# Radio-controlled cardboard walking robot

**Who it is for**
- Robot hobbyists and club demonstrators. They want a small servo-driven biped with a cardboard body that walks on a table and plainly looks hand-made.

**What it must do**
- Walk forward on a flat table at 1 m a minute or more, and steer, from a 2.4 GHz transmitter.
- Wave one long arm fore and aft. The arm reaches at least 90 mm from its shoulder.
- Hold a small workshop tool as a prop in the other hand. That arm swings fore and aft, and the hand also moves sideways.
- Carry 10 g at the end of either arm.
- Show a plain face of at least 50 × 40 mm for the owner's own drawing.

**Limits**
- Height standing, long arm raised: 210 mm at most.
- Footprint over the feet, standing with the toes forward: 125 × 100 mm at most.
- Mass ready to walk: 300 g at most.
- A hand may press on the top of the head with 20 N while it stands.
- It will topple now and then, and should survive a fall onto the table.
- Dry indoor use.

**Power**
- 4.8 V nominal, and one hour of walking per charge.
- Charges in place through a 5.5 × 2.1 mm barrel plug, centre positive.
- The owner changes the battery without tools, and reaches the wiring without cutting the body.

**Making and price**
- Ten a year.
- The maker is a model builder working alone. There is no budget for moulds or dies, and every robot is assembled and adjusted by hand.
- Middle-priced hobby product: cost matters, but the character sells it.

# The design

**How few joints can walk**

Mass decides the legs. A micro servo with 0.15 N m at stall weighs 12 g, and I expect it to hold about 0.06 N m for long periods. A leg with a hip that swings forward and a knee would need two more servos a side. That is 48 g on a robot I estimate at 250 g, which leaves 2 g under 300 g for the extra brackets. So each leg gets two joints: an ankle that rolls sideways and a hip that turns about the vertical. The robot leans over one foot, lifts the other, and turns both hips. The long arm needs one servo, and the short arm needs a shoulder and an elbow. That makes seven, all alike.

The leg axes are 32 mm apart. From −30° to +30° the body swings about the standing hip by 2 × 16 × sin 30° = 16 mm. With two beats of 0.4 s a step, that is 20 mm/s, or 1.2 m a minute. The hip turns 60° in 0.4 s, 150°/s against the servo's 500.

A wider stance would step further but load the ankle more. Lifting a foot asks 2.45 N × 16 mm = 0.039 N m of the other ankle, inside the 0.06. I estimate a walking peak of 0.08 N m, which only the reserve up to stall covers. The hip needs little: about 3 × 10⁻⁴ kg m² at 26 rad/s² is 0.008 N m.

With the centre of mass some 60 mm above the ankles, a 15° lean moves it 60 × sin 15° = 16 mm, over the standing ankle. Each foot is 50 × 80 mm and reaches only 10 mm inward of its axis. The soles are 12 mm apart standing, and 32 × cos 30° − 20 = 7.7 mm apart when both hips are at 30°. If one hip turns alone, the feet meet at about 19°, so the controller keeps the hips within 10° of each other. That difference is also all the steering there is.

**Legs hung from a plywood floor**

The hip servos could sit in the torso. But at floor level the shoulder servos leave about 40 mm between them, and two cases on axes 32 mm apart need at least 44.5. So each hip servo stands on its own leg, shaft up, with its horn screwed under the floor.

A single-arm horn has its holes in one line and resists rocking badly. I use round 21 mm horns at the hips. Their four screws lie 11.3 mm apart across the leg, so a stalled ankle puts 150 / 11.3 = 13 N on each pair.

The leg link joins ankle horn to hip servo. A plywood corner would be an edge-glued joint. The 20 N press plus the body's weight puts 11 N on each leg, 20 mm behind the upright: 220 N mm. On a 13 × 3 mm glue line that is 11 MPa, more than I trust there. A 13 mm strip of 1.5 mm aluminium 5052-H32 sees 50 MPa at its screw holes, about a quarter of yield. It is laser cut and bent three times, and the last bend makes a ledge for a screw through the servo's rear tab.

No joint has a second pivot, so the servo's output carries the bending. At the ankle that is 11 N × 14.25 mm = 157 N mm on a 4.4 mm spline root bored for M2 (8 mm³), or 20 MPa in acetal. A stalled ankle rocks the hip's output by about as much. Acetal bears some 60 MPa, so I save the weight of an outer bearing and accept some play.

**A card box that carries little**

The torso is 72 × 68 × 50 mm, the size its contents ask for. Card walls look right, but they are poor at holding screws and servos. The working loads go into 3 mm plywood: a hip plate, two shoulder mounts tenoned into it, a sill, a back rail and two lid bars. The walls are 3 mm corrugated card, glued round this frame. The head is two folded pieces of 2 mm card, with a 64 × 50 mm face.

At ten a year, nearly everything flat is laser cut from a drawing, with no tooling. Card folds are scored and made by hand. The hip plate's small holes are drilled in a jig. The feet are 2 mm plywood with a 1.5 mm second layer, cut out to set the ankle servo square.

The shoulder servos slide in from outside through windows in wall and mount, with their shafts 7° below horizontal. The window takes the torque, so hot-melt only has to keep the servo in. It lets go under alcohol.

**Arms**

The long arm is ABS tube, 10 mm across, reaching 106 mm. Held level with 10 g at its tip it needs 0.098 N × 0.106 m + 0.003 for the tube = 0.013 N m. Two screws hold it on the horn. In a sideways fall the horn's arm should spring, by an estimated 3 mm under 3 N at the tip, until the shoulder lands.

The left elbow servo is bonded to the shoulder's horn, and a 1.2 mm steel spanner to the elbow's. That shoulder needs about 0.01 N m and the elbow under 0.005.

**Power and wiring**

At 4.8 V I take four NiMH cells. AA cells weigh about 108 g and would bring the robot to 306 g. An AAA pack weighs 52 g and holds 800 mAh. Seven servos at 0.1 A draw 0.7 A, and the receiver and controller 0.04 A, so 0.8 / 0.74 = 1.08 hours.

The pack is strapped to the back of the hip plate, in front of a 3 mm lip. The opening above the lip is 22.25 mm high and the pack is 21. The hatch hangs on cloth tape and is held shut by a pair of magnets. The slide switch and charging socket sit on the back rail. With the switch off, the pack is connected to the socket.

The controller board snaps onto four supports at the front of the plate, with eight keyed headers for seven servos and the receiver. If a servo stalls for 2 s, the controller stops all pulses; the fuses do not trip on a stall. The leg leads hang in loops and rise through a 10 × 5 mm window between the hips. The elbow's lead enters through a notch under the lid. Ties inside take the pull.

**Building and getting back in**

The board and hip horns go on the bare plate first, then the mounts, sides, sill, rail and lower lid bar. The shoulder servos and battery follow. With top and front open, I plug in and centre all the servos, so each horn goes on at its nearest tooth. Legs, feet and arms come next, then the trim, the front wall and the hatch.

The upper lid bar is laid on the mounts' pegs and the lid and head are glued to it there, so they fit. Two magnet pairs hold them. Lifted off, they expose the plugs and the hips' centre screws.

**Check against the brief**

- Speed: 1.2 m a minute by calculation, if the soles don't slip. To be tested, and steering with it.
- Arms: ±80° at both shoulders, and 45° inward to 90° outward at the left hand, met.
- Long arm: 106 mm against 90, met. Face: 64 mm wide with 46 mm flat below the fold, against 50 × 40, met.
- 10 g at either hand: met, with at most 0.013 N m at a shoulder held level, against the lasting 0.06.
- Height: 188 mm at the raised tip, of 210 allowed, met. Feet: 112 × 80 mm, of 125 × 100, met.
- Mass: 250 g estimated, to be weighed.
- Head press: the link and ankle shaft hold on paper, even with all 22 N over one leg (100 MPa of some 190, and 39 of 60). The card crown and lid are to be tested.
- Toppling: to be tested.
- One hour: 1.08 hours if the 0.74 A is right and the pack gives its full 800 mAh, to be tested. If it falls short, the pack must hold more.
- In-place charging, battery change without tools, access to the wiring: met. The hatch stays open only with the robot laid on its face.
- Dry indoor use: met, since bare card and plywood need no sealing there.
- Price: not costed. Parts and hours have to be added up before release.

The weak spots are my own trades. The ankle's walking peak exceeds what it can hold for long. That stays open until I have worked out its root-mean-square load over a stride, which sets the motor's heating; above 0.06 N m it needs a gentler gait or a stronger servo. The ankle servos are epoxied to their feet, so a dead one probably costs a foot. The elbow servo comes off only with the horn it is bonded to.

design.py (build123d, millimetres) builds the pieces and their assembly, and ends with product, the parts list, where each made piece names the folder of its shop programs. Its other words: bodies: what moves as one, the first standing still; joins: how the copies of a body hold; joints: a tree, each at 0 in the pose drawn; holds_by: the pair that keeps a setting, or hand, or load; stops: copies that meet at the end of a range; cables: drawn only; order: each copy with the way it comes from, and how far; show: about six seconds of the product at work; flexes: a piece that bends as the hinge; in_place: wound, tied or threaded where it sits; yearly: how many are made in a year; spec: the ratings, loads, sizes and flows of such a product; drives: what moves each axis; tools: tool points with their payload; balances: it walks, flies, swims or balances. Part 1 of 2:

FILE: design.py
"""A radio-controlled cardboard biped with seven micro servos. Its left is +x and it faces -y."""
import math

from build123d import *


# Micro servo: the shaft is z, the bottom of the case is z = 0, the long end points to +x
SERVO_L, SERVO_W, SERVO_H = 24, 12.5, 23
SERVO_NEAR = SERVO_W / 2
SERVO_FAR = SERVO_L - SERVO_NEAR
SERVO_MID = SERVO_L / 2 - SERVO_NEAR
TAB_Z, TAB_T, TAB_L, TAB_R = 16.5, 2.5, 34, 2.5
TAB_PITCH, TAB_HOLE = 29, 2.2
BOSS_TOP, BOSS_D, IDLER_D = 27, 12.2, 6
SEAMS, SEAM = (8.5, 16), 0.3
CASE_SCREW_D, CASE_SCREW_IN, CASE_RECESS = 2, 1.3, 1.6
LEAD_Z, LEAD_D = 3, 2  # three cores of 1.2, drawn as one round lead
JOURNAL_D, JOURNAL_L = 5, 7
SPLINE_D, SPLINE_ROOT, SPLINE_TEETH, SPLINE_TOP = 4.8, 4.4, 20, 30  # 20-tooth micro servo spline
SPLINE_TAP, LEAD_IN = 5, 0.3  # depth of the M2 hole; chamfer on the spline and in the horn

# Horns
HORN_TOP, HORN_H, HORN_T = 32, 4.6, 2.5
HUB_D, HORN_L, HORN_CORNER = 7, 18.5, 1.5  # the arm is as wide as the hub
HORN_HOLES, HORN_PILOT = (9, 12.5, 16), 1
HORN_RECESS_D, HORN_RECESS = 4.6, 1.4
DISC_D, DISC_HOLE_R = 21, 8  # the hips have round horns, whose four screws take the leg's rocking
DISC_HOLES = PolarLocations(DISC_HOLE_R, 4, start_angle=45).locations

# Screws
M2, M2_PITCH, M2_CLEAR, M2_HEAD = 2, 0.4, 2.2, (4, 1.6)
TINY, TINY_CLEAR, TINY_HEAD = 1.2, 1.3, (2.3, 1)

# Feet and legs
FOOT_W, FOOT_L, FOOT_T, FOOT_CORNER = 50, 80, 2, 5
FOOT_X, FOOT_Y = 31, -3
PAD_L, PAD_T = 40, 1.5  # a second layer across each foot, cut out round the ankle servo
LEG_X = 16
ANKLE_Z = FOOT_T + SERVO_W / 2
LINK_W, LINK_T, LINK_R = 13, 1.5, 1.5
LINK_UP, LINK_DOWN, LINK_NOTCH, LINK_CORNER, LINK_TIP = 24, 2, 7.4, 2, 0.5
LINK_Y = -SERVO_FAR - LINK_R
LINK_WEB = 37  # runs on behind the hip servo's lead, and rises there to carry the servo's rear tab
LINK_LEDGE = LINK_WEB - LINK_T - LINK_R - SERVO_L - 0.2  # ends at the case
TAB_SCREW_Y = TAB_PITCH / 2 - SERVO_MID
HIP_Z = ANKLE_Z + LINK_UP

# Torso
TORSO_W, TORSO_H, TORSO_Z = 72, 50, 60
TORSO_D = 68
WALL = 3  # single-wall corrugated board, drawn without its flutes
LID_T, PAPER, FLUTE_PITCH, FLUTE_R, FLUTES = 3.5, 0.4, 7.5, 1, 9
FLUTE_SINK = 0.1  # where a crest is glued to its liner
WALL_H = TORSO_H - LID_T
LID_Z = TORSO_Z + WALL_H
INNER_X, INNER_Y = TORSO_W / 2 - WALL, TORSO_D / 2 - WALL
LEAD_NOTCH = (4, 5)  # for the elbow's lead; both walls are cut alike
NOTCH_Z = LID_Z - LEAD_NOTCH[1] / 2
LEAD_PASS = (4.5, 2.5)  # over each shoulder window, so that the servo slides out with its lead
RAIL_H, HATCH_GAP = 14, 0.5
HATCH_H = WALL_H - RAIL_H - HATCH_GAP
HINGE_TAPE, HINGE_T = (38, 11), 0.5
HINGE_Z = LID_Z - RAIL_H - HATCH_GAP / 2
HATCH_OPEN = 153  # against the switch's knob

# Hip plate and shoulder mounts
PLY = 3
PLATE_Z = HIP_Z + HORN_TOP
DECK_Z = PLATE_Z + PLY
PLATE_BACK = INNER_Y - PLY
LEAD_WINDOW, LEAD_WINDOW_Y = (10, 5), 1  # passes a plug, but not the cable tie
HIP_ACCESS = 5  # the horn's own screw passes through the plate and seats in the horn
MOUNT_W, TENON_W, PLY_PLAY = 34, 20, 0.3

# The sill keeps the battery in, and its tongue carries the hatch's magnet. Beside the tongue a finger hooks the hatch
SILL_LIP, SILL_TONGUE, CATCH_Z = 3, 14, 65

# The lid lifts off with the head. Two like bars, one on the mounts and one under the lid, share two pegs and hold by magnets
BAR_W, BAR_Y, BAR_Z = 14, 10, LID_Z - 2 * PLY
PEG_W, PEG_H, PEG_LEAD_IN = 6, 5.5, 1
MAGNET_D, MAGNET_T, MAGNET_X, GLUE_GAP = 6, 3, 22, 0.2

# Head
HEAD_W, HEAD_H = 64, 50
HEAD_T = 2  # corrugated board, scored inside each fold; drawn without flutes and scores
HEAD_D = 44
HEAD_Z = TORSO_Z + TORSO_H
CHEEK_LEAN, CHEEK_L = 5, 44

# Arms
CANT = 7  # both shoulder shafts point this far below the horizontal, with the lower tab on the wall
SHOULDER_Z = 87
SHOULDER_X = TORSO_W / 2 + (SERVO_MID + TAB_L / 2) * math.sin(math.radians(CANT)) - TAB_Z * math.cos(math.radians(CANT))
ARM_PITCH, ELBOW_ANGLE = 15, 7
UPPER_ARM, ELBOW_BACK = SERVO_FAR + HUB_D / 2, 10  # the elbow servo ends at the rim of the shoulder's hub, clear of its screw
STICK_D = 10
STICK_UP = 106  # the very tip
STICK_WALL, STICK_DOWN, STICK_FLAT = 2, 6, 0.5
STICK_SEAT = (-HUB_D / 2 - 0.1, HORN_L + 0.1)
# Two screws hold the tube's inner wall on the horn. In a fall the horn's arm springs, by 3 mm under 3 N at the tip, until the shoulder lands
STICK_SCREWS, STICK_SCREW_ACCESS = (HORN_HOLES[0], HORN_HOLES[2]), 3
WRAP_FROM, WRAP_W, WRAP_T = 4.5, 15, 0.2  # black tape over the horn's arm and the screws' holes
STICK_ACCESS = 4.5  # for the horn's screw and its driver
STICK_PLUG_T, STICK_PLUG_L, STICK_PLUG_CORE = 1, 6, 5
PLUG_RIBS, PLUG_RIB_T, PLUG_RIB_STEP = 3, 0.5, 1.8  # 6.6 across when free, drawn as they sit in the bore
SPANNER_T, SPANNER_SHANK, SPANNER_HEAD = 1.2, 6, 12
SPANNER_SPAN, SPANNER_NOSE = 36, 1.5
SMALL_JAW, SMALL_JAW_ANGLE, LARGE_JAW = 4.5, 15, 5.5

# Controller board and its connectors
PCB_L, PCB_W, PCB_T, PCB_R = 58, 23, 1.6, 2
PCB_Y, SPACER_D, SPACER_H = -18.8, 4.5, 4
SNAP_HOLE, SNAP_STEM, SNAP_BARB, SNAP_ROOM = 2.5, 2.4, 3.3, 0.3  # each end of a spacer snaps into its hole, with room behind it
WING_L, WING_W, WING_T, SNAP_BLADE, SNAP_TIP, SNAP_LEAD_IN = 3, 1.2, 0.35, 0.5, 0.7, 0.5  # the arrowhead at each end
PCB_Z = DECK_Z + SPACER_H
PCB_HOLES = [(x, y) for x in (-26, 26) for y in (-8.5, 8.5)]
CHANNELS = ["right shoulder", "receiver", "right hip", "left ankle", "right ankle", "left hip", "left elbow", "left shoulder"]
HEADER_STEP, HEADER_Y = 5, 6.2  # a finger has 14 in front of the row and more behind it
HEADERS = [((k - (len(CHANNELS) - 1) / 2) * HEADER_STEP, HEADER_Y) for k in range(len(CHANNELS))]
SUPPLY_HEADER = (17, -7.6)  # stands apart, and takes no servo plug
KK_BASE, KK_WALL, KK_PLUG, KK_RIB, KK_HOLE = (5.08, 5.8, 3.2), (3.6, 0.8, 11), (5.6, 4, 13), 0.8, 1.2  # Molex KK 254, two poles
PIN_PITCH, PIN, PIN_HOLE, PIN_UP, PIN_DOWN, HEADER_H = 2.54, 0.64, 1, 6, 3, 2.5  # 2.54 mm pin header
JR_PLUG, JR_KEY = (2.7, 7.9, 14.5), 0.7  # JR servo plug, keyed by two bevelled edges
SHROUD_WALL, SHROUD_PLAY = 0.7, 0.1
WIRE_D, CONTACT_GRIP = 1.3, 0.04
LANE, TIE_W, TIE_T, TIE_HEAD = 2.2, 2.5, 1, (4.5, 3.5, 4)  # the four leg leads lie side by side in a cable tie

# Battery, receiver, switch and charge socket
PACK_L, PACK_W, CELL_R, PACK_Y = 45, 21, 5.2, 17.25  # four AAA cells, two by two
STRAP_W, STRAP_T, STRAP_SLOT = 10, 0.8, (3, 11)
STRAP_LAP = (24, 1.2)  # its ends overlap under the hip plate, in the open
RCY_PITCH, RCY_PLUG, RCY_SOCKET, RCY_ENTRY, RCY_KEY = 2.5, (5.1, 2.7, 16), (6.5, 4.1, 15), 6, 0.7  # JST RCY, two poles
RCY_AT = (-28, 26, 74)  # it hangs on its leads just inside the hatch, and is drawn out to be parted
RECEIVER, SERVO_TAPE, TAPE_T = (26, 13, 5), (22, 12), 0.5
SWITCH_X, SWITCH_Z, SWITCH_PITCH = 0, 101, 19
SWITCH_BODY, SWITCH_PLATE, SWITCH_LUG = (15, 7, 7), (23, 7, 1), (1.6, 0.5, 3)
KNOB, KNOB_OUT, KNOB_PLAY, SWITCH_TRAVEL, LUG_PITCH = 4, 7, 1, 4, 4.7
SWITCH_COLLAR_D, SWITCH_THREAD = 3.2, 2  # each ear has a drawn collar, tapped M2
JACK_X, JACK_Z, JACK_HOLE = 25, 100.5, 8.2
JACK_FLANGE, JACK_THREAD, JACK_TAIL, JACK_NUT = (10, 2), (8, 8), (6.5, 5), (11, 2)  # across and long
JACK_BORE, JACK_PIN, JACK_DEPTH = 5.6, 2, 9.5  # for a 5.5 x 2.1 barrel plug

# Gait, in degrees and seconds: 16 mm a step and 1.2 m a minute
LEAN, PUSH, LIFT, SWING, BEAT = 15, 27, 5, 30, 0.4

ON_FLOOR = (Align.CENTER, Align.CENTER, Align.MIN)
HANGING = (Align.CENTER, Align.CENTER, Align.MAX)
UPWARD = (Align.CENTER, Align.MIN)


def spline_section():
    with BuildSketch() as section:
        steps = 2 * SPLINE_TEETH
        corners = [Vector((SPLINE_ROOT if k % 2 else SPLINE_D) / 2, 0).rotate(Axis.Z, 360 * k / steps) for k in range(steps)]
        Polygon(*corners, align=None)
    return section.sketch


def keyed_section(wide, long, key, play=0):
    """A plug's section, bevelled at the two corners toward +x."""
    with BuildSketch() as section:
        Rectangle(wide + 2 * play, long + 2 * play)
        chamfer(section.vertices().group_by(Axis.X)[-1], key)
    return section.sketch


def servo_window(inner, outer):
    """Middle height and length of the window that the canted shoulder servo needs in a wall from x = inner to outer."""
    slope, stretch = math.tan(math.radians(CANT)), 1 / math.cos(math.radians(CANT))
    top = SHOULDER_Z - (inner - SHOULDER_X) * slope + SERVO_NEAR * stretch
    bottom = SHOULDER_Z - (outer - SHOULDER_X) * slope - SERVO_FAR * stretch
    return (top + bottom) / 2, top - bottom


def servo_cutout(inner, outer, play=0):
    """The servo's window with the pass for its lead; y is the height over the floor."""
    middle, length = servo_window(inner, outer)
    with BuildSketch() as cutout:
        with Locations((0, middle)):
            Rectangle(SERVO_W + play, length + play)
        with Locations((0, middle + length / 2)):
            Rectangle(*LEAD_PASS, align=UPWARD)
    return cutout.sketch


def flute_flank():
    """Angle and straight length of one flank of the fluting."""
    bend, rise = FLUTE_R + PAPER / 2, LID_T - 3 * PAPER + 2 * FLUTE_SINK
    across = Vector(FLUTE_PITCH / 2, rise - 2 * bend)
    angle = math.atan2(across.Y, across.X) + math.asin(2 * bend / across.length)
    return math.degrees(angle), math.sqrt(across.length**2 - 4 * bend**2)


def make_head_hood():
    with BuildPart() as hood:
        with BuildSketch(Plane.YZ) as section:
            Rectangle(HEAD_D, HEAD_H, align=UPWARD)
            fillet(section.vertices().group_by(Axis.Y)[-1], 2 * HEAD_T)
            with BuildSketch(mode=Mode.SUBTRACT) as room:
                Rectangle(HEAD_D - 2 * HEAD_T, HEAD_H - HEAD_T, align=UPWARD)
                fillet(room.vertices().group_by(Axis.Y)[-1], HEAD_T)
        extrude(amount=HEAD_W / 2, both=True)
    return hood.part


def make_head_tray():
    with BuildPart() as tray:
        with BuildSketch(Plane.XZ):
            with BuildLine():
                floor = Line((0, 0), (HEAD_W / 2 - 2 * HEAD_T, 0))
                fold = JernArc(floor @ 1, floor % 1, 2 * HEAD_T, 90 - CHEEK_LEAN)
                cheek = PolarLine(fold @ 1, CHEEK_L, 90 - CHEEK_LEAN)
                edge = PolarLine(cheek @ 1, HEAD_T, 180 - CHEEK_LEAN)
                inside = PolarLine(edge @ 1, CHEEK_L, 270 - CHEEK_LEAN)
                crease = JernArc(inside @ 1, inside % 1, HEAD_T, CHEEK_LEAN - 90)
                Polyline(crease @ 1, (0, HEAD_T), (0, 0))
            make_face()
            mirror(about=Plane.YZ)
        extrude(amount=HEAD_D / 2 - HEAD_T, both=True)
    return tray.part


def make_torso_front():
    with BuildPart() as front:
        with BuildSketch():
            Rectangle(TORSO_W, WALL_H, align=UPWARD)
        extrude(amount=WALL)
    return front.part


def make_torso_side():
    cutout = servo_cutout(INNER_X, TORSO_W / 2)
    with BuildPart() as side:
        with BuildSketch():
            Rectangle(2 * INNER_Y, WALL_H, align=UPWARD)
            with Locations((0, -TORSO_Z)):
                add(cutout, mode=Mode.SUBTRACT)
            with Locations((0, WALL_H)):
                SlotOverall(2 * LEAD_NOTCH[1], LEAD_NOTCH[0], rotation=90, mode=Mode.SUBTRACT)
        extrude(amount=WALL)
    return side.part


def make_back_rail():
    with BuildPart() as rail:
        with BuildSketch():
            Rectangle(TORSO_W, RAIL_H, align=(Align.CENTER, Align.MAX))
            with Locations((SWITCH_X, SWITCH_Z - LID_Z)):
                Rectangle(KNOB + SWITCH_TRAVEL + KNOB_PLAY, KNOB + KNOB_PLAY, mode=Mode.SUBTRACT)
                with GridLocations(SWITCH_PITCH, 0, 2, 1):
                    Circle(M2_CLEAR / 2, mode=Mode.SUBTRACT)
            with Locations((JACK_X, JACK_Z - LID_Z)):
                Circle(JACK_HOLE / 2, mode=Mode.SUBTRACT)
        extrude(amount=PLY)
    return rail.part


def make_sill():
    """The origin is on the torso's lower edge."""
    with BuildPart() as sill:
        with BuildSketch():
            Rectangle(SILL_TONGUE, PLATE_Z - TORSO_Z, align=UPWARD)
            with Locations((0, PLATE_Z - TORSO_Z)):
                Rectangle(2 * INNER_X, PLY + SILL_LIP, align=UPWARD)
            with Locations((0, CATCH_Z - TORSO_Z)):
                Circle((MAGNET_D + GLUE_GAP) / 2, mode=Mode.SUBTRACT)
        extrude(amount=PLY)
    return sill.part


def make_hatch():
    with BuildPart() as hatch:
        with BuildSketch():
            Rectangle(TORSO_W, HATCH_H, align=UPWARD)
            with Locations((0, CATCH_Z - TORSO_Z)):
                Circle((MAGNET_D + GLUE_GAP) / 2, mode=Mode.SUBTRACT)
        extrude(amount=WALL)
    return hatch.part


def make_hinge_tape():
    with BuildPart() as tape:
        Box(*HINGE_TAPE, HINGE_T, align=ON_FLOOR)
    return tape.part


def make_hip_plate():
    with BuildPart() as plate:
        with BuildSketch():
            with Locations((0, -INNER_Y)):
                Rectangle(2 * INNER_X, INNER_Y + PLATE_BACK, align=UPWARD)
            with GridLocations(2 * INNER_X, 0, 2, 1):
                Rectangle(2 * PLY, TENON_W + PLY_PLAY, mode=Mode.SUBTRACT)
            with Locations((0, LEAD_WINDOW_Y)):
                RectangleRounded(*LEAD_WINDOW, 1, mode=Mode.SUBTRACT)
            with Locations((0, PACK_Y)), GridLocations(PACK_L + STRAP_SLOT[0], 0, 2, 1):
                Rectangle(*STRAP_SLOT, mode=Mode.SUBTRACT)
        extrude(amount=PLY)
        with Locations((0, 0, PLY)):
            with GridLocations(2 * LEG_X, 0, 2, 1):
                Hole(HIP_ACCESS / 2)
                with Locations(*DISC_HOLES):
                    Hole(TINY_CLEAR / 2)
            with Locations((0, PCB_Y)), Locations(*PCB_HOLES):
                Hole(SNAP_HOLE / 2)
    return plate.part


def make_shoulder_mount():
    cutout = servo_cutout(INNER_X - PLY, INNER_X, PLY_PLAY)
    with BuildPart() as mount:
        with BuildSketch() as outline:
            Rectangle(TENON_W, PLY, align=UPWARD)
            with Locations((0, PLY)):
                Rectangle(MOUNT_W, BAR_Z - DECK_Z, align=UPWARD)
            with Locations((BAR_Y, BAR_Z - PLATE_Z)):
                Rectangle(PEG_W, PEG_H, align=UPWARD)
            chamfer(outline.vertices().group_by(Axis.Y)[-1], PEG_LEAD_IN)
            with Locations((0, -PLATE_Z)):
                add(cutout, mode=Mode.SUBTRACT)
        extrude(amount=PLY)
    return mount.part


def make_lid_bar():
    with BuildPart() as bar:
        with BuildSketch():
            Rectangle(2 * (INNER_X - PLY_PLAY), BAR_W)
            with GridLocations(2 * INNER_X, 0, 2, 1):
                Rectangle(2 * (PLY + PLY_PLAY), PEG_W + PLY_PLAY, mode=Mode.SUBTRACT)
            with GridLocations(2 * MAGNET_X, 0, 2, 1):
                Circle((MAGNET_D + GLUE_GAP) / 2, mode=Mode.SUBTRACT)
        extrude(amount=PLY)
    return bar.part


def make_leg_link():
    """The origin is on the ankle axis, on the face that lies against the horn."""
    with BuildPart() as link:
        with BuildSketch(Plane.YZ) as section:
            back, ledge = LINK_WEB - LINK_T, LINK_UP + TAB_Z
            outside = [(-LINK_T, LINK_UP), (back, LINK_UP - LINK_T), (back, ledge)]
            inside = [(0, LINK_UP - LINK_T), (back - LINK_T, LINK_UP), (back - LINK_T, ledge - LINK_T)]
            Polygon((0, -LINK_DOWN), inside[0], *outside[1:], (back - LINK_LEDGE, ledge), (back - LINK_LEDGE, ledge - LINK_T),
                    inside[2], inside[1], outside[0], (-LINK_T, -LINK_DOWN), align=None)
            for corners, radius in ((outside, LINK_R + LINK_T), (inside, LINK_R)):
                fillet([section.vertices().sort_by_distance(corner)[0] for corner in corners], radius)
        extrude(amount=LINK_W / 2, both=True)
        fillet(link.edges().filter_by(Axis.Y).group_by(Axis.Z)[0], LINK_CORNER)
        fillet(link.edges().filter_by(Axis.Z).group_by(Axis.Z)[-1], LINK_CORNER)
        with Locations((0, TAB_SCREW_Y - LINK_Y, ledge)):
            Hole(M2 / 2, LINK_T)  # tapped
        with BuildSketch(Plane.XZ):
            Circle(LINK_NOTCH / 2)
            with Locations(*[(0, r) for r in HORN_HOLES]):
                Circle(TINY_CLEAR / 2)
        extrude(amount=LINK_T, mode=Mode.SUBTRACT)
        fillet(link.edges().filter_by(Axis.Y).group_by(Axis.Z)[0].filter_by_position(Axis.X, -LINK_NOTCH / 2, LINK_NOTCH / 2), LINK_TIP)
    return link.part


def make_foot():
    with BuildPart() as foot:
        with BuildSketch() as outline:
            Rectangle(FOOT_W, FOOT_L)
            chamfer(outline.vertices(), FOOT_CORNER)
        extrude(amount=FOOT_T)
    return foot.part


def make_foot_pad():
    """The origin is on the front edge, under the ankle axis; +x is outward. It is turned over for the right foot."""
    inner_edge, tabs = FOOT_X - LEG_X - FOOT_W / 2, SERVO_H - TAB_Z - TAB_T / 2
    with BuildPart() as pad:
        with BuildSketch():
            with Locations((FOOT_X - LEG_X, 0)):
                Rectangle(FOOT_W, PAD_L, align=UPWARD)
            with Locations((SERVO_MID, 0)):
                Rectangle(SERVO_L + PLY_PLAY, SERVO_H + PLY_PLAY / 2, align=UPWARD, mode=Mode.SUBTRACT)
            with Locations((SERVO_MID, tabs)):
                Rectangle(TAB_L + PLY_PLAY, TAB_T + PLY_PLAY, mode=Mode.SUBTRACT)
            with Locations((inner_edge, 0)):
                Rectangle(SERVO_L, tabs, align=(Align.MIN, Align.MIN), mode=Mode.SUBTRACT)
        extrude(amount=PAD_T)
    return pad.part


def make_spanner():
    """The small jaw lies round the horn's screw, at the origin."""
    with BuildPart() as spanner:
        with BuildSketch() as outline:
            Rectangle(SPANNER_SPAN, SPANNER_SHANK, align=(Align.MIN, Align.CENTER))
            Circle(SPANNER_HEAD / 2)
            with Locations((SPANNER_SPAN, 0)):
                SlotCenterToCenter(SPANNER_NOSE, SPANNER_HEAD)
            fillet([v for v in outline.vertices() if math.isclose(abs(v.Y), SPANNER_SHANK / 2)], 2)
            for x, jaw, angle in ((0, SMALL_JAW, 180 + SMALL_JAW_ANGLE), (SPANNER_SPAN, LARGE_JAW, 0)):
                with Locations(Location((x, 0), angle)), Locations((SPANNER_HEAD / 2, 0)):
                    SlotCenterToCenter(SPANNER_HEAD, jaw, mode=Mode.SUBTRACT)
            fillet([v for v in outline.vertices() if v.X < -SMALL_JAW or v.X > SPANNER_SPAN + LARGE_JAW], 1)
        extrude(amount=SPANNER_T)
    return spanner.part


def make_stick():
    """Along x, with the origin where the shoulder axis crosses it; the horn's seat faces -z."""
    with BuildPart() as stick:
        with BuildSketch(Plane.YZ.offset(-STICK_DOWN)):
            Circle(STICK_D / 2)
            Circle(STICK_D / 2 - STICK_WALL, mode=Mode.SUBTRACT)
        extrude(amount=STICK_DOWN + STICK_UP - STICK_PLUG_T)
        with Locations((STICK_SEAT[0], 0, STICK_FLAT - STICK_D / 2)):
            Box(STICK_SEAT[1] - STICK_SEAT[0], STICK_D, STICK_FLAT, align=(Align.MIN, Align.CENTER, Align.MAX), mode=Mode.SUBTRACT)
        Cylinder(STICK_ACCESS / 2, STICK_D, mode=Mode.SUBTRACT)
        with Locations(*[(r, 0, STICK_D / 2) for r in STICK_SCREWS]):
            CounterBoreHole(TINY_CLEAR / 2, STICK_SCREW_ACCESS / 2, STICK_D - STICK_WALL)
    return stick.part


def make_servo_tape():
    with BuildPart() as tape:
        Box(*SERVO_TAPE, TAPE_T, align=ON_FLOOR)
    return tape.part


def make_controller_board():
    with BuildPart() as board:
        with BuildSketch():
            RectangleRounded(PCB_L, PCB_W, PCB_R)
            with Locations(*PCB_HOLES):
                Circle(SNAP_HOLE / 2, mode=Mode.SUBTRACT)
            with Locations(*HEADERS), GridLocations(0, PIN_PITCH, 1, 3):
                Circle(PIN_HOLE / 2, mode=Mode.SUBTRACT)
            with Locations(SUPPLY_HEADER), GridLocations(PIN_PITCH, 0, 2, 1):
                Circle(KK_HOLE / 2, mode=Mode.SUBTRACT)
        extrude(amount=PCB_T)
    return board.part


# Bought parts


def make_lid():
    angle, flank = flute_flank()
    top, first = LID_T - PAPER + FLUTE_SINK, -FLUTES * FLUTE_PITCH / 2
    with BuildPart() as lid:
        with BuildSketch(Plane.XZ):
            with BuildLine():
                for z, crest, trough in ((top, FLUTE_R + PAPER, FLUTE_R), (top - PAPER, FLUTE_R, FLUTE_R + PAPER)):
                    run = Line((-TORSO_W / 2, z), (first, z))
                    for k in range(2 * FLUTES + 1):
                        turn = angle if k in (0, 2 * FLUTES) else 2 * angle
                        bend = JernArc(run @ 1, run % 1, trough if k % 2 else crest, turn if k % 2 else -turn)
                        run = Line(bend @ 1, bend @ 1 + (bend % 1) * flank if k < 2 * FLUTES else (TORSO_W / 2, z))
                for x in (-TORSO_W / 2, TORSO_W / 2):
                    Line((x, top - PAPER), (x, top))
            make_face()
            with Locations((0, 0), (0, LID_T - PAPER)):
                Rectangle(TORSO_W, PAPER, align=UPWARD)
        extrude(amount=TORSO_D / 2, both=True)
    return lid.part


def make_servo_case():
    corners = (SERVO_L - 2 * CASE_SCREW_IN, SERVO_W - 2 * CASE_SCREW_IN, 2, 2)
    with BuildPart() as case:
        with BuildSketch(), Locations((SERVO_MID, 0)):
            RectangleRounded(SERVO_L, SERVO_W, 0.8)
        extrude(amount=SERVO_H)
        for z in SEAMS:
            with BuildSketch(Plane.XY.offset(z)), Locations((SERVO_MID, 0)):
                Rectangle(SERVO_L + 1, SERVO_W + 1)
                RectangleRounded(SERVO_L - 2 * SEAM, SERVO_W - 2 * SEAM, 0.5, mode=Mode.SUBTRACT)
            extrude(amount=SEAM / 2, both=True, mode=Mode.SUBTRACT)
        with BuildSketch(Plane.XY.offset(TAB_Z)), Locations((SERVO_MID, 0)):
            RectangleRounded(TAB_L, SERVO_W, TAB_R)
            with GridLocations(TAB_PITCH, 0, 2, 1):
                Circle(TAB_HOLE / 2, mode=Mode.SUBTRACT)
        extrude(amount=TAB_T)
        with BuildSketch(Plane.XY.offset(SERVO_H)):
            Circle(BOSS_D / 2)
            with Locations((BOSS_D / 2, 0)):
                Circle(IDLER_D / 2)
        extrude(amount=BOSS_TOP - SERVO_H)
        fillet(case.edges().group_by(Axis.Z)[-1], 0.6)
        with Locations((0, 0, BOSS_TOP)):
            Hole(JOURNAL_D / 2 + 0.03, JOURNAL_L)
        # the four case screws lie in open recesses at the corners
        with Locations((SERVO_MID, 0)), GridLocations(*corners):
            Cylinder(CASE_SCREW_IN + 0.3, CASE_RECESS, align=ON_FLOOR, mode=Mode.SUBTRACT)
            with Locations((0, 0, CASE_RECESS)):
                Cylinder(CASE_SCREW_D / 2, 1, align=HANGING)
    return case.part


def make_servo_output():
    """The origin is on the end of the spline."""
    with BuildPart() as output:
        extrude(spline_section(), amount=BOSS_TOP - SPLINE_TOP)
        with Locations((0, 0, BOSS_TOP - SPLINE_TOP)):
            Cylinder(JOURNAL_D / 2, JOURNAL_L, align=HANGING)
        with BuildSketch(Plane.XZ):
            rim = SPLINE_D / 2
            Polygon((rim - LEAD_IN, 0), (rim + LEAD_IN, 0), (rim + LEAD_IN, -2 * LEAD_IN), align=None)
        revolve(axis=Axis.Z, mode=Mode.SUBTRACT)
        Hole(M2 / 2, SPLINE_TAP)
    return output.part


def make_horn(disc=False):
    """The origin is on the outer face; the arm points to +x."""
    with BuildPart() as horn:
        Cylinder(HUB_D / 2, HORN_H, align=HANGING)
        with BuildSketch() as plate:
            if disc:
                Circle(DISC_D / 2)
            else:
                Rectangle(HORN_L, HUB_D, align=(Align.MIN, Align.CENTER))
                fillet(plate.vertices().group_by(Axis.X)[-1], HORN_CORNER)
            with Locations(*(DISC_HOLES if disc else [(r, 0) for r in HORN_HOLES])):
                Circle(HORN_PILOT / 2, mode=Mode.SUBTRACT)
        extrude(amount=-HORN_T)
        CounterBoreHole(M2_CLEAR / 2, HORN_RECESS_D / 2, HORN_RECESS)
        extrude(Pos(0, 0, SPLINE_TOP - HORN_TOP) * spline_section(), amount=-HORN_H, mode=Mode.SUBTRACT)
        with Locations((0, 0, -HORN_H)):
            Cone(SPLINE_D / 2 + LEAD_IN, SPLINE_D / 2 - LEAD_IN, 2 * LEAD_IN, align=ON_FLOOR, mode=Mode.SUBTRACT)
    return horn.part


def make_screw(d, length, head_d, head_h, point=0):
    """Pan head with a cross recess; a tapping screw has a point."""
    with BuildPart() as screw:
        Cylinder(head_d / 2, head_h, align=ON_FLOOR)
        fillet(screw.edges().sort_by(Axis.Z)[-1], 0.55 * head_h)
        Cylinder(d / 2, length - point, align=HANGING)
        if point:
            with Locations((0, 0, point - length)):
                Cone(d / 12, d / 2, point, align=HANGING)
        with BuildSketch(Plane.XY.offset(head_h)):
            for angle in (0, 90):
                Rectangle(head_d / 2, d / 5, rotation=angle)
        extrude(amount=-0.6 * head_h, mode=Mode.SUBTRACT)
    return screw.part


def make_magnet():
    with BuildPart() as magnet:
        Cylinder(MAGNET_D / 2, MAGNET_T, align=ON_FLOOR)
        chamfer(magnet.edges().filter_by(GeomType.CIRCLE), 0.2)
    return magnet.part


def make_spacer():
    """Each end is an arrowhead: two wings hang back from its tip, fold in the hole and spring out behind it."""
    blade, barb = SNAP_BLADE / 2, SNAP_BARB / 2
    with BuildPart() as spacer:
        Cylinder(SPACER_D / 2, SPACER_H, align=ON_FLOOR)
        for end, grip in ((Plane.XY.offset(SPACER_H), PCB_T), (Plane.YX, PLY)):
            with Locations(Location(end)):
                Cylinder(SNAP_STEM / 2, grip - SNAP_LEAD_IN, align=ON_FLOOR)
                with Locations((0, 0, grip)):
                    Cone(SNAP_STEM / 2, SNAP_STEM / 2 - SNAP_LEAD_IN, SNAP_LEAD_IN, align=HANGING)
            catch = grip + SNAP_ROOM
            root = catch + WING_L
            side = Plane(end.origin, end.x_dir, -end.y_dir)
            with BuildPart():
                with BuildSketch(side):
                    Polygon((0, 0), (barb, 0), (barb, catch), (blade + WING_T, root), (blade, root + SNAP_TIP), (0, root + SNAP_TIP), align=None)
                revolve(axis=Axis.Z)
                with BuildSketch(side):
                    Polygon((0, 0), (blade, 0), (blade, root), (barb - WING_T, catch), (barb, catch), (barb, root + SNAP_TIP), (0, root + SNAP_TIP), align=None)
                    mirror(about=Plane.YZ)
                extrude(amount=WING_W / 2, both=True, mode=Mode.INTERSECT)
    return spacer.part


def make_stick_plug():
    with BuildPart() as plug:
        Cylinder(STICK_D / 2, STICK_PLUG_T, align=ON_FLOOR)
        Cylinder(STICK_PLUG_CORE / 2, STICK_PLUG_L, align=HANGING)
        with Locations(*[(0, 0, -k * PLUG_RIB_STEP) for k in range(1, PLUG_RIBS + 1)]):
            Cone(STICK_PLUG_CORE / 2, STICK_D / 2 - STICK_WALL + 0.02, PLUG_RIB_T, align=HANGING)
            Cylinder(STICK_D / 2 - STICK_WALL + 0.02, PLUG_RIB_T, align=ON_FLOOR)
        fillet(plug.edges().filter_by(GeomType.CIRCLE).sort_by(Axis.Z)[-1], 0.5)
    return plug.part


def make_stick_wrap():
    radius, corner = STICK_D / 2, Vector(HUB_D / 2, STICK_FLAT - STICK_D / 2 - HORN_T)
    touch = (corner.normalized() * radius).rotate(Axis.Z, math.degrees(math.acos(radius / corner.length)))
    with BuildPart() as wrap:
        with BuildSketch(Plane.YZ):
            with BuildLine():
                ThreePointArc(touch, (0, radius), (-touch.X, touch.Y))
                Polyline((-touch.X, touch.Y), (-corner.X, corner.Y), corner, touch)
            inside = make_face()
            offset(amount=WRAP_T)
            add(inside, mode=Mode.SUBTRACT)
        extrude(amount=WRAP_W)
    return wrap.part


def make_servo_header():
    """Pin 1, the minus, is toward +y."""
    wide, long = (size + 2 * (SHROUD_PLAY + SHROUD_WALL) for size in JR_PLUG[:2])
    pocket = keyed_section(*JR_PLUG[:2], JR_KEY, SHROUD_PLAY)
    with BuildPart() as header:
        Box(wide, long, HEADER_H + PIN_UP, align=ON_FLOOR)
        extrude(Pos(0, 0, HEADER_H) * pocket, amount=PIN_UP, mode=Mode.SUBTRACT)
        chamfer(header.faces().sort_by(Axis.Z)[-1].inner_wires()[0].edges(), LEAD_IN)
        with Locations((0, 0, -PIN_DOWN)), GridLocations(0, PIN_PITCH, 1, 3):
            Box(PIN, PIN, PIN_DOWN + HEADER_H + PIN_UP, align=ON_FLOOR)
    return header.part


def make_servo_plug():
    section = keyed_section(*JR_PLUG[:2], JR_KEY)
    with BuildPart() as plug:
        extrude(section, amount=JR_PLUG[2])
        with GridLocations(0, PIN_PITCH, 1, 3):
            Box(PIN - CONTACT_GRIP, PIN, PIN_UP, align=ON_FLOOR, mode=Mode.SUBTRACT)
            with Locations((0, 0, PIN_UP - 1)):
                Cylinder(LEAD_D / 2, JR_PLUG[2], align=ON_FLOOR, mode=Mode.SUBTRACT)  # room for the crimp
    return plug.part


def make_supply_header():
    """Pin 1, the plus, is toward -x."""
    with BuildPart() as header:
        Box(*KK_BASE, align=ON_FLOOR)
        with Locations((0, (KK_WALL[1] - KK_BASE[1]) / 2)):
            Box(*KK_WALL, align=ON_FLOOR)
        with Locations((0, 0, -PIN_DOWN)), GridLocations(PIN_PITCH, 0, 2, 1):
            Box(PIN, PIN, PIN_DOWN + KK_BASE[2] + PIN_UP, align=ON_FLOOR)
    return header.part


def make_supply_plug():
    """Its two ribs straddle the header's wall, and are its key."""
    wide, deep, high = KK_PLUG
    with BuildPart() as plug:
        Box(*KK_PLUG, align=ON_FLOOR)
        with Locations((0, -(deep + KK_RIB) / 2)), GridLocations(wide - KK_RIB, 0, 2, 1):
            Box(KK_RIB, KK_RIB, high / 2, align=ON_FLOOR)
        with GridLocations(PIN_PITCH, 0, 2, 1):
            Box(PIN - CONTACT_GRIP, PIN, PIN_UP, align=ON_FLOOR, mode=Mode.SUBTRACT)
            with Locations((0, 0, PIN_UP - 1)):
                Cylinder(LEAD_D / 2, high, align=ON_FLOOR, mode=Mode.SUBTRACT)  # room for the crimp
    return plug.part


def make_power_socket():
    """The origin is in its mouth, which faces -z; the poles lie along y."""
    long, wide, high = RCY_SOCKET
    pocket = keyed_section(RCY_PLUG[1], RCY_PLUG[0], RCY_KEY, SHROUD_PLAY)
    with BuildPart() as socket:
        Box(wide, long, high, align=ON_FLOOR)
        extrude(pocket, amount=RCY_ENTRY, mode=Mode.SUBTRACT)
        chamfer(socket.faces().sort_by(Axis.Z)[0].inner_wires()[0].edges(), LEAD_IN)
        with Locations((0, 0, RCY_ENTRY)), GridLocations(0, RCY_PITCH, 1, 2):
            Box(PIN, PIN, RCY_ENTRY - 1, align=HANGING)
            with Locations((0, 0, 1)):
                Cylinder(LEAD_D / 2, high, align=ON_FLOOR, mode=Mode.SUBTRACT)  # room for the crimp
    return socket.part


def make_power_plug():
    """The origin is where its wires enter; its nose points to +z."""
    long, wide, high = RCY_PLUG
    section = keyed_section(wide, long, RCY_KEY)
    with BuildPart() as plug:
        extrude(section, amount=high)
        with GridLocations(0, RCY_PITCH, 1, 2):
            Cylinder(WIRE_D / 2 + SHROUD_PLAY, high - RCY_ENTRY, align=ON_FLOOR, mode=Mode.SUBTRACT)  # room for the crimp
            Box(PIN - CONTACT_GRIP, PIN, high, align=ON_FLOOR, mode=Mode.SUBTRACT)
    return plug.part


def make_battery():
    with BuildPart() as pack:
        with BuildSketch(Plane.YZ):
            RectangleRounded(PACK_W, PACK_W, CELL_R, align=UPWARD)
        extrude(amount=PACK_L / 2, both=True)
    return pack.part


def make_battery_strap():
    with BuildPart() as strap:
        with BuildSketch(Plane.XZ), Locations((0, (PACK_W - PLY) / 2)):
            RectangleRounded(PACK_L + 2 * STRAP_T, PACK_W + PLY + 2 * STRAP_T, STRAP_T)
            Rectangle(PACK_L, PACK_W + PLY, mode=Mode.SUBTRACT)
        extrude(amount=STRAP_W / 2, both=True)
        with Locations((0, 0, -PLY - STRAP_T)):
            Box(STRAP_LAP[0], STRAP_W, STRAP_LAP[1], align=HANGING)
    return strap.part


def make_cable_tie(leads=4):
    """Drawn tight round leads that lie side by side."""
    with BuildPart() as tie:
        with BuildSketch():
            for across, mode in ((LEAD_D + 2 * TIE_T, Mode.ADD), (LEAD_D, Mode.SUBTRACT)):
                if leads > 1:
                    SlotCenterToCenter((leads - 1) * LANE, across, mode=mode)
                else:
                    Circle(across / 2, mode=mode)
        extrude(amount=TIE_W / 2, both=True)
        with Locations((0, -LEAD_D / 2)):
            Box(*TIE_HEAD, align=(Align.CENTER, Align.MAX, Align.CENTER))
    return tie.part


def make_receiver():
    with BuildPart() as receiver:
        with BuildSketch():
            RectangleRounded(*RECEIVER[:2], 1)
        extrude(amount=RECEIVER[2])
        fillet(receiver.edges().group_by(Axis.Z)[-1], 0.5)
    return receiver.part


def make_switch_body():
    """The origin is on the face that lies against the wall; the body is below it."""
    with BuildPart() as body:
        Box(*SWITCH_BODY, align=HANGING)
        Box(*SWITCH_PLATE, align=HANGING)
        with GridLocations(SWITCH_PITCH, 0, 2, 1):
            Cylinder(SWITCH_COLLAR_D / 2, SWITCH_THREAD, align=HANGING)
            Hole(M2 / 2, SWITCH_THREAD)
        Box(KNOB + SWITCH_TRAVEL, KNOB + 0.2, KNOB, align=HANGING, mode=Mode.SUBTRACT)
        with Locations((0, 0, -SWITCH_BODY[2])), GridLocations(LUG_PITCH, 0, 3, 1):
            Box(*SWITCH_LUG, align=HANGING)
    return body.part


def make_switch_slider():
    with BuildPart() as slider:
        with Locations((0, 0, -KNOB)):
            Box(KNOB, KNOB, KNOB + KNOB_OUT, align=ON_FLOOR)
        chamfer(slider.edges().group_by(Axis.Z)[-1], 0.4)
    return slider.part


def make_charge_socket():
    """The origin is on the face that lies against the rail; the body is below it."""
    with BuildPart() as socket:
        Cylinder(JACK_FLANGE[0] / 2, JACK_FLANGE[1], align=ON_FLOOR)
        Cylinder(JACK_THREAD[0] / 2, JACK_THREAD[1], align=HANGING)
        Cylinder(JACK_TAIL[0] / 2, JACK_THREAD[1] + JACK_TAIL[1], align=HANGING)
        with BuildSketch(Plane.XY.offset(JACK_FLANGE[1])):
            Circle(JACK_BORE / 2)
            Circle(JACK_PIN / 2, mode=Mode.SUBTRACT)
        extrude(amount=-JACK_DEPTH, mode=Mode.SUBTRACT)
    return socket.part


def make_socket_nut():
    with BuildPart() as nut:
        with BuildSketch():
            RegularPolygon(JACK_NUT[0] / 2, 6, major_radius=False)
            Circle(JACK_THREAD[0] / 2, mode=Mode.SUBTRACT)
        extrude(amount=JACK_NUT[1])
    return nut.part


# Where things lie. Sides: +1 is the robot's left.
LEFT, RIGHT = 1, -1
SIDES = (LEFT, RIGHT)


def frame(origin, x_dir, z_dir):
    return Location(Plane(origin, x_dir, z_dir))


def point(place, *local):
    return tuple((place * Pos(*local)).position)


def way(place, *local):
    return tuple((place * Pos(*local)).position - place.position)


def horn_on(servo, angle):
    return servo * Pos(0, 0, HORN_TOP) * Rot(0, 0, angle)


hip = {s: frame((s * LEG_X, 0, HIP_Z), (0, -1, 0), (0, 0, 1)) for s in SIDES}
ankle = {s: frame((s * LEG_X, LINK_Y + HORN_TOP, ANKLE_Z), (s, 0, 0), (0, -1, 0)) for s in SIDES}
shoulder = {s: Pos(s * SHOULDER_X, 0, SHOULDER_Z) * Rot(0, s * CANT, 0) * frame((0, 0, 0), (0, 0, -1), (s, 0, 0)) for s in SIDES}
arm = {LEFT: horn_on(shoulder[LEFT], 180 + ARM_PITCH), RIGHT: horn_on(shoulder[RIGHT], 180)}
elbow = arm[LEFT] * frame((UPPER_ARM, -ELBOW_BACK, SERVO_W / 2), (-1, 0, 0), (0, 1, 0))
hand = horn_on(elbow, 180 - ELBOW_ANGLE)
stick_at = arm[RIGHT] * Pos(0, 0, STICK_D / 2 - STICK_FLAT)

# The seven axes, in the order in which their servos, horns and screws are numbered
AXES = ["left hip", "right hip", "left ankle", "right ankle", "left shoulder", "right shoulder", "left elbow"]
SERVOS = [hip[LEFT], hip[RIGHT], ankle[LEFT], ankle[RIGHT], shoulder[LEFT], shoulder[RIGHT], elbow]
HORNS = [*(horn_on(hip[s], 0) for s in SIDES), *(horn_on(ankle[s], s * 90) for s in SIDES), arm[LEFT], arm[RIGHT], hand]

pcb_at = Pos(0, PCB_Y, PCB_Z)
header_at = [pcb_at * Pos(x, y, PCB_T) for x, y in HEADERS]
supply_at = pcb_at * Pos(*SUPPLY_HEADER, PCB_T)
power_plug_at = Pos(*RCY_AT) * Rot(0, 0, 90)
power_socket_at = power_plug_at * Pos(0, 0, RCY_PLUG[2] - RCY_ENTRY)
pack_at = Pos(0, PACK_Y, DECK_Z) * Rot(0, 0, 180)
receiver_at = frame((0, BAR_Y, BAR_Z), (1, 0, 0), (0, 0, -1))
bar_at = [Pos(0, BAR_Y, z) for z in (BAR_Z, BAR_Z + PLY)]
elbow_tie_at = frame((INNER_X - TIE_HEAD[2] / 2, 0, NOTCH_Z), (0, 0, -1), (1, 0, 0))
switch_at = frame((SWITCH_X, INNER_Y, SWITCH_Z), (1, 0, 0), (0, 1, 0))
jack_at = frame((JACK_X, INNER_Y + PLY, JACK_Z), (1, 0, 0), (0, 1, 0))
pad_at = {s: frame((s * LEG_X, LINK_Y + HORN_TOP - SERVO_H, FOOT_T + PAD_T * (s == RIGHT)), (s, 0, 0), (0, 0, s)) for s in SIDES}


def upright(y, z):
    """A panel across the robot with its back face at y."""
    return frame((0, y, z), (1, 0, 0), (0, -1, 0))


def lengthwise(side, x, z):
    """A panel along one side of the robot with its outer face x from the middle."""
    return frame((side * x, 0, z), (0, -side, 0), (-side, 0, 0))

if __name__ == "__main__":
    side, mount, link, foot, pad = make_torso_side(), make_shoulder_mount(), make_leg_link(), make_foot(), make_foot_pad()
    case, output, horn, hip_horn = make_servo_case(), make_servo_output(), make_horn(), make_horn(disc=True)
    bar, magnet, spacer = make_lid_bar(), make_magnet(), make_spacer()
    header, servo_plug = make_servo_header(), make_servo_plug()
    m2_screw = make_screw(M2, 5, *M2_HEAD)
    tiny_screw, hip_screw = (make_screw(TINY, length, *TINY_HEAD, point=0.8 * TINY) for length in (4, 6))
    assembly = Compound(children=[
        Pos(0, 0, PLATE_Z) * make_hip_plate(),  # Hip plate-1
        *[frame((x, 0, PLATE_Z), (0, 1, 0), (1, 0, 0)) * mount for x in (INNER_X - PLY, -INNER_X)],  # Shoulder mount
        *[place * bar for place in bar_at],  # Lid bar
        *[place * Pos(s * MAGNET_X, 0, 0) * magnet for place in bar_at for s in SIDES],  # Magnet
        *[upright(y, CATCH_Z) * magnet for y in (INNER_Y, INNER_Y + MAGNET_T)],  # Magnet
        *[lengthwise(s, TORSO_W / 2, TORSO_Z) * side for s in SIDES],  # Torso side
        upright(-INNER_Y, TORSO_Z) * make_torso_front(),  # Torso front-1
        upright(INNER_Y + PLY, LID_Z) * make_back_rail(),  # Back rail-1
        upright(INNER_Y, TORSO_Z) * make_sill(),  # Sill-1
        upright(TORSO_D / 2, TORSO_Z) * make_hatch(),  # Hatch-1
        upright(TORSO_D / 2 + HINGE_T, HINGE_Z) * make_hinge_tape(),  # Hinge tape-1
        Pos(0, 0, LID_Z) * make_lid(),  # Lid-1
        Pos(0, 0, HEAD_Z) * make_head_tray(),  # Head tray-1
        Pos(0, 0, HEAD_Z) * make_head_hood(),  # Head hood-1
        *[place * case for place in SERVOS],  # Servo case
        *[place * Pos(0, 0, SPLINE_TOP - HORN_TOP) * output for place in HORNS],  # Servo output
        *[place * hip_horn for place in HORNS[:2]],  # Hip horn
        *[place * horn for place in HORNS[2:]],  # Horn
        *[place * Pos(0, 0, -HORN_RECESS) * m2_screw for place in HORNS],  # Horn screw
        *[place * hole * Pos(0, 0, PLY) * hip_screw for place in HORNS[:2] for hole in DISC_HOLES],  # Hip screw
        *[Pos(s * LEG_X, LINK_Y, ANKLE_Z) * link for s in SIDES],  # Leg link
        *[place * Pos(r, 0, LINK_T) * tiny_screw for place in HORNS[2:4] for r in HORN_HOLES],  # Link screw
        *[hip[s] * Pos(-TAB_SCREW_Y, 0, TAB_Z + TAB_T) * m2_screw for s in SIDES],  # Tab screw
        *[Pos(s * FOOT_X, FOOT_Y, 0) * foot for s in SIDES],  # Foot
        *[pad_at[s] * pad for s in SIDES],  # Foot pad
        hand * make_spanner(),  # Spanner-1
        stick_at * make_stick(),  # Stick-1
        *[stick_at * Pos(r, 0, STICK_WALL - STICK_D / 2) * tiny_screw for r in STICK_SCREWS],  # Stick screw
        stick_at * Pos(STICK_UP - STICK_PLUG_T, 0, 0) * Rot(0, 90, 0) * make_stick_plug(),  # Stick plug-1
        stick_at * Pos(WRAP_FROM, 0, 0) * make_stick_wrap(),  # Stick wrap-1
        pcb_at * make_controller_board(),  # Controller board-1
        *[pcb_at * Pos(x, y, -SPACER_H) * spacer for x, y in PCB_HOLES],  # Spacer
        *[place * header for place in header_at],  # Servo header
        *[place * Pos(0, 0, HEADER_H) * servo_plug for place in header_at],  # Servo plug
        supply_at * make_supply_header(),  # Supply header-1
        supply_at * Pos(0, 0, KK_BASE[2]) * make_supply_plug(),  # Supply plug-1
        power_socket_at * make_power_socket(),  # Power socket-1
        power_plug_at * make_power_plug(),  # Power plug-1
        pack_at * make_battery(),  # Battery-1
        pack_at * make_battery_strap(),  # Battery strap-1
        Pos(0, LEAD_WINDOW_Y, DECK_Z + TIE_HEAD[2] / 2) * make_cable_tie(),  # Cable tie-1
        elbow_tie_at * make_cable_tie(1),  # Elbow tie-1
        receiver_at * make_servo_tape(),  # Servo tape-1
        receiver_at * Pos(0, 0, TAPE_T) * make_receiver(),  # Receiver-1
        switch_at * make_switch_body(),  # Switch body-1
        switch_at * Pos(SWITCH_TRAVEL / 2, 0, 0) * make_switch_slider(),  # Switch slider-1
        *[switch_at * Pos(s * SWITCH_PITCH / 2, 0, PLY) * m2_screw for s in SIDES],  # Switch screw
        jack_at * make_charge_socket(),  # Charge socket-1
        jack_at * Pos(0, 0, -PLY - JACK_NUT[1]) * make_socket_nut(),  # Socket nut-1
    ])


def copies(piece, *numbers):
    return [f"{piece}-{n}" for n in numbers]


def made(name, material, finish, **more):
    return {name: {"folder": name.lower().replace(" ", "_"), "material": material, "finish": finish, **more}}


def bought(name, what, finish, material, grams, **more):
    return {name: {"bought": what, "finish": finish, "material": material, "grams": grams, **more}}


def tapped(start, end, d=M2, pitch=M2_PITCH):
    return {"male": False, "d": d, "pitch": pitch, "from": start, "to": end}


def horn_of(n):
    return [*copies("Hip horn", 1, 2), *copies("Horn", 1, 2, 3, 4, 5)][n - 1]


def horn_screw_of(n):
    return f"Horn screw-{n}"


def shaft(n):
    """What turns with the output of an ankle or arm servo."""
    return [f"Servo output-{n}", horn_of(n), horn_screw_of(n)]


def axis(n, on, moves, travel):
    servo = SERVOS[n - 1]
    return {"name": AXES[n - 1], "type": "hinge", "on": on, "moves": moves, "at": point(servo, 0, 0, BOSS_TOP), "axis": way(servo, 0, 0, 1), "range": travel}


def put(names, side=None, travel=20):
    return {"put": names} if side is None else {"put": names, "from": side, "travel": travel}


def servo_unit(n):
    return [f"Servo case-{n}", f"Servo output-{n}"]


def outward(n):
    return way(SERVOS[n - 1], 0, 0, 1)


UP, DOWN, FRONT, BACK = (0, 0, 1), (0, 0, -1), (0, -1, 0), (0, 1, 0)
PLUG_TOP, PLUGS = HEADER_H + JR_PLUG[2], range(1, len(header_at) + 1)
LEAD_COLOUR = "#8a3418 plastic"


def to_header(name, *run):
    ends = [["torso", point(header_at[CHANNELS.index(name)], 0, 0, z), DOWN] for z in (PLUG_TOP, HEADER_H + PIN_UP)]
    return {"d": LEAD_D, "finish": LEAD_COLOUR, "through": [*run, *ends]}


def lead(name, body, *between, lean=(0, 0)):
    """A servo's three-core lead, from the end of its case to its plug on the board."""
    servo = SERVOS[AXES.index(name)]
    return to_header(name, [body, point(servo, -SERVO_NEAR, 0, LEAD_Z), way(servo, -1, *lean)], *between)


def through_floor(name):
    """A leg's lead rises through the window in the hip plate and arches over to its plug."""
    x, y, z = point(header_at[CHANNELS.index(name)], 0, 0, PLUG_TOP)
    lane = x / HEADER_STEP * LANE
    return [["torso", (lane, LEAD_WINDOW_Y, PLATE_Z), UP], ["torso", (lane, LEAD_WINDOW_Y, DECK_Z + TIE_HEAD[2]), UP],
            ["torso", (x, LEAD_WINDOW_Y, z), UP], ["torso", (x, (y + LEAD_WINDOW_Y) / 2, z + (LEAD_WINDOW_Y - y) / 2), FRONT]]


def wire(colour, *run):
    return {"d": WIRE_D, "finish": f"{colour} plastic", "through": [["torso", at, heading] for at, heading in run]}


def from_pack(pole):
    """From the end of the pack, in front of the strap, down in a loop and up into its plug."""
    end = point(pack_at, PACK_L / 2, STRAP_W / 2 + 2 * WIRE_D, PACK_W / 2 + CELL_R + pole * WIRE_D)
    x, y, z = point(power_plug_at, 0, pole * RCY_PITCH / 2, 0)
    return [(end, (-1, 0, 0)), ((x, end[1] + 1, end[2] + PACK_L / 2 + x), (0, 0.3, -1)), ((x, y - 7, DECK_Z + 1.5), BACK), ((x, y, z), UP), ((x, y, z + RCY_PLUG[2] - RCY_ENTRY), UP)]


def from_socket(pole):
    return [(point(power_socket_at, 0, pole * RCY_PITCH / 2, z), UP) for z in (RCY_ENTRY + 1, RCY_SOCKET[2])]


def to_supply(pole):
    return [(point(supply_at, -pole * PIN_PITCH / 2, 0, KK_BASE[2] + z), DOWN) for z in (KK_PLUG[2], PIN_UP)]


def jack_end(below):
    return point(jack_at, 0, below, -JACK_THREAD[1] - JACK_TAIL[1])


def lug(k):
    return point(switch_at, k * LUG_PITCH, SWITCH_LUG[1] / 2, -SWITCH_BODY[2] - SWITCH_LUG[2] / 2)


def leg_steps(n):
    return [put([f"Leg link-{n}"]), put([horn_of(n + 2)], BACK), put(copies("Link screw", *range(3 * n - 2, 3 * n + 1)), FRONT),
            put(servo_unit(n), UP, 25), put([f"Tab screw-{n}"], UP)]


def foot_steps(n):
    return [put([f"Foot-{n}"]), put([f"Foot pad-{n}"], UP), put(servo_unit(n + 2), UP)]


def stride(side, stick, left_arm, spanner, hips=SWING):
    """One step on the foot of this side: the other foot pushes the weight over it, then lifts while both hips turn."""
    stand, swing = ("left ankle", "right ankle")[::side]
    shift = {stand: side * LEAN, swing: side * PUSH, "right shoulder": stick}
    turn = {swing: side * LIFT, "left hip": -side * hips, "right hip": -side * hips, "left shoulder": left_arm, "left elbow": spanner}
    return [{"move": move, "seconds": BEAT} for move in (shift, turn)]


KRAFT = "#d4aa6e card"
STALL = 0.15
SERVO = f"micro servo ASV-15-A, 180 deg travel, 4.8 V, {STALL} N m at stall"
SWITCH = "slide switch SPDT 3 A 30 V DC"

product = {
    "name": "Cardboard servo biped robot",
    "yearly": 10,  # hand-built by one hobbyist
    "pieces": {
        **made("Head hood", "card", KRAFT),
        **made("Head tray", "card", KRAFT),
        **made("Torso front", "card", KRAFT),
        **made("Torso side", "card", KRAFT),
        **made("Hatch", "card", KRAFT),
        **made("Back rail", "plywood", "plywood"),
        **made("Sill", "plywood", "plywood"),
        **made("Hinge tape", "fabric", "#b98d55 fabric", flexible=True),
        **made("Hip plate", "plywood", "plywood"),
        **made("Shoulder mount", "plywood", "plywood"),
        **made("Lid bar", "plywood", "plywood"),
        **made("Foot", "plywood", "#f6e2cc plywood"),
        **made("Foot pad", "plywood", "#f6e2cc plywood"),
        **made("Leg link", "aluminium 5052-H32", "aluminium"),
        **made("Spanner", "steel DC01", "zinc steel"),
        **made("Stick", "ABS", "black plastic"),
        **made("Servo tape", "foam", "dark grey foam"),  # acrylic foam with adhesive on both faces
        **made("Controller board", "FR4", "green"),
        **bought("Lid", f"single-wall corrugated pad, C flute, sold cut to size, {TORSO_W} x {TORSO_D}", KRAFT, "card", 2.7),
        **bought("Servo case", SERVO, "black plastic", "ABS", 11.5),
        **bought("Servo output", SERVO, "white plastic", "acetal (POM)", 0.5, threads=[tapped((0, 0, 0), (0, 0, -SPLINE_TAP))]),
        **bought("Horn", "heavy-duty single-arm servo horn, 20-tooth spline", "white plastic", "PA6-GF30", 0.5),
        **bought("Hip horn", "round servo horn 21, 20-tooth spline", "white plastic", "PA6-GF30", 1.2),
        **bought("Stick plug", "ribbed tube end plug 10 x 2", "black plastic", "LDPE", 0.2),
        **bought("Stick wrap", "PVC insulating tape 15 mm", "black plastic", "PVC", 0.1),
        **bought("Spacer", "snap-in nylon board support with arrowhead ends, 4 high, for 2.5 holes in a 1.6 board and a 3 panel", "white plastic", "PA6", 0.1),
        **bought("Servo header", "shrouded pin header 1 x 3, 2.54 mm, keyed for a JR plug, 3 A", "black plastic", "PBT-GF30", 0.4),
        **bought("Servo plug", "JR servo plug, 3 poles, 3 A", "black plastic", "PA6", 0.3),
        **bought("Supply header", "Molex KK 254 header, 2 poles, keyed, 4 A", "white plastic", "PA6", 0.2),
        **bought("Supply plug", "Molex KK 254 plug, 2 poles, keyed, 4 A", "white plastic", "PA6", 0.3),
        **bought("Power socket", "JST RCY inline socket, 2 poles, keyed, 3 A", "red plastic", "PA6", 0.4),
        **bought("Power plug", "JST RCY inline plug, 2 poles, keyed, 3 A", "red plastic", "PA6", 0.3),
        **bought("Battery", "NiMH battery pack 4.8 V 800 mAh, 4 x AAA, with 3 A resettable fuse, lead and keyed plug", "#2f7d4a plastic", "PVC", 52),  # cells in a PVC sleeve
        **bought("Battery strap", "hook-and-loop strap 10 mm", "black fabric", "fabric", 0.7),
        **bought("Cable tie", "cable tie 2.5 mm", "white plastic", "PA6", 0.1),
        **bought("Elbow tie", "cable tie 2.5 mm", "white plastic", "PA6", 0.1),
        **bought("Receiver", "2.4 GHz radio receiver, 8 channels PPM, 4.8 V 0.15 W, built-in antenna", "dark grey plastic", "ABS", 3),
        **bought("Switch body", SWITCH, "steel", "steel DC01", 2, threads=[tapped((s * SWITCH_PITCH / 2, 0, 0), (s * SWITCH_PITCH / 2, 0, -SWITCH_THREAD)) for s in SIDES]),
        **bought("Switch slider", SWITCH, "black plastic", "PA6", 0.2),
        **bought("Socket nut", "thin panel nut M8x1, 11 across flats", "steel", "brass C360", 0.9, threads=[tapped((0, 0, 0), (0, 0, JACK_NUT[1]), JACK_THREAD[0], 1)]),
        "Charge socket": {"bought": "JACK 5.5x2.1"},
        "Horn screw": {"bought": "ISO7045 M2x5"},  # 0.08 N m; its head clamps the horn's floor straight onto the spline
        "Switch screw": {"bought": "ISO7045 M2x5"},  # set with thread lock
        "Tab screw": {"bought": "ISO7045 M2x5"},  # sets the hip servo on its link, with a drop of the epoxy
        "Link screw": {"bought": "TAPPING 1.2x4"},
        "Stick screw": {"bought": "TAPPING 1.2x4"},
        "Hip screw": {"bought": "TAPPING 1.2x6"},
        "Magnet": {"bought": "MAGNET 6x3"},  # N42; a pair holds 5.5 N or more
    },
    "bodies": {
        "torso": ["Hip plate-1"],
        "left leg": ["Servo case-1", "Tab screw-1", "Leg link-1", *shaft(3), *copies("Link screw", 1, 2, 3)],
        "right leg": ["Servo case-2", "Tab screw-2", "Leg link-2", *shaft(4), *copies("Link screw", 4, 5, 6)],
        "left foot": ["Servo case-3", "Foot pad-1", "Foot-1"],
        "right foot": ["Servo case-4", "Foot pad-2", "Foot-2"],
        "left arm": [*shaft(5), "Servo case-7"],
        "right arm": [*shaft(6), "Stick-1", *copies("Stick screw", 1, 2), "Stick plug-1", "Stick wrap-1"],
        "left hand": [*shaft(7), "Spanner-1"],
        "hatch": ["Hatch-1", "Magnet-6"],
        "slider": ["Switch slider-1"],
    },
    "joins": [
        # Wood glue
        *[[f"Shoulder mount-{n}", other, "glue"] for n in (1, 2) for other in ("Hip plate-1", f"Torso side-{n}", "Lid bar-1")],
        *[[f"Torso side-{n}", other, "glue"] for n in (1, 2) for other in ("Hip plate-1", "Torso front-1", "Back rail-1", "Sill-1")],
        *[[other, "Hip plate-1", "glue"] for other in ("Torso front-1", "Sill-1")],
        *[[f"Foot pad-{n}", f"Foot-{n}", "glue"] for n in (1, 2)],
        *[[other, "Lid-1", "glue"] for other in ("Lid bar-2", "Head tray-1")],
        ["Head hood-1", "Head tray-1", "glue"],
        # Hot-melt, which lets go under alcohol; the window takes the torque
        *[[f"Shoulder mount-{n}", f"Servo case-{n + 4}", "glue"] for n in (1, 2)],
        # Epoxy on roughened faces. A stalled ankle puts 0.3 MPa on a hip servo's bed, beside its screw, and under 0.1 on its own
        *[[f"Leg link-{n}", f"Servo case-{n}", "glue"] for n in (1, 2)],
        *[[f"Foot-{n}", f"Servo case-{n + 2}", "glue"] for n in (1, 2)],
        # On the left arm the epoxy also keys into the horns' holes, and a stalled elbow puts 1.5 MPa on it; each part comes off with its horn
        *[[horn_of(n), other, "glue"] for n, other in ((5, "Servo case-7"), (7, "Spanner-1"))],
        *[[f"Magnet-{n}", seat, "glue"] for n, seat in enumerate([*copies("Lid bar", 1, 1, 2, 2), "Sill-1", "Hatch-1"], 1)],
        *[[f"Magnet-{n}", f"Magnet-{n + 2}", "magnet"] for n in (1, 2)],
        # Tapes stick by their own adhesive and can be peeled off
        *[["Hinge tape-1", other, "glue"] for other in ("Back rail-1", "Hatch-1")],
        *[["Servo tape-1", other, "glue"] for other in ("Lid bar-1", "Receiver-1")],
        *[["Stick wrap-1", other, "glue"] for other in ("Stick-1", horn_of(6))],
        ["Stick plug-1", "Stick-1", "press"],
        *[[spacer, other, "snap"] for spacer in copies("Spacer", 1, 2, 3, 4) for other in ("Hip plate-1", "Controller board-1")],
        *[[part, "Controller board-1", "solder"] for part in [*copies("Servo header", *PLUGS), "Supply header-1"]],
        # The plugs go on and off by hand; their sprung contacts hold them and carry the current
        *[[f"Servo plug-{n}", f"Servo header-{n}", "press"] for n in PLUGS],
        ["Supply plug-1", "Supply header-1", "press"],
        ["Power plug-1", "Power socket-1", "press"],
        *[["Battery strap-1", other, "tie"] for other in ("Battery-1", "Hip plate-1")],  # shut by its hooks and loops
    ],
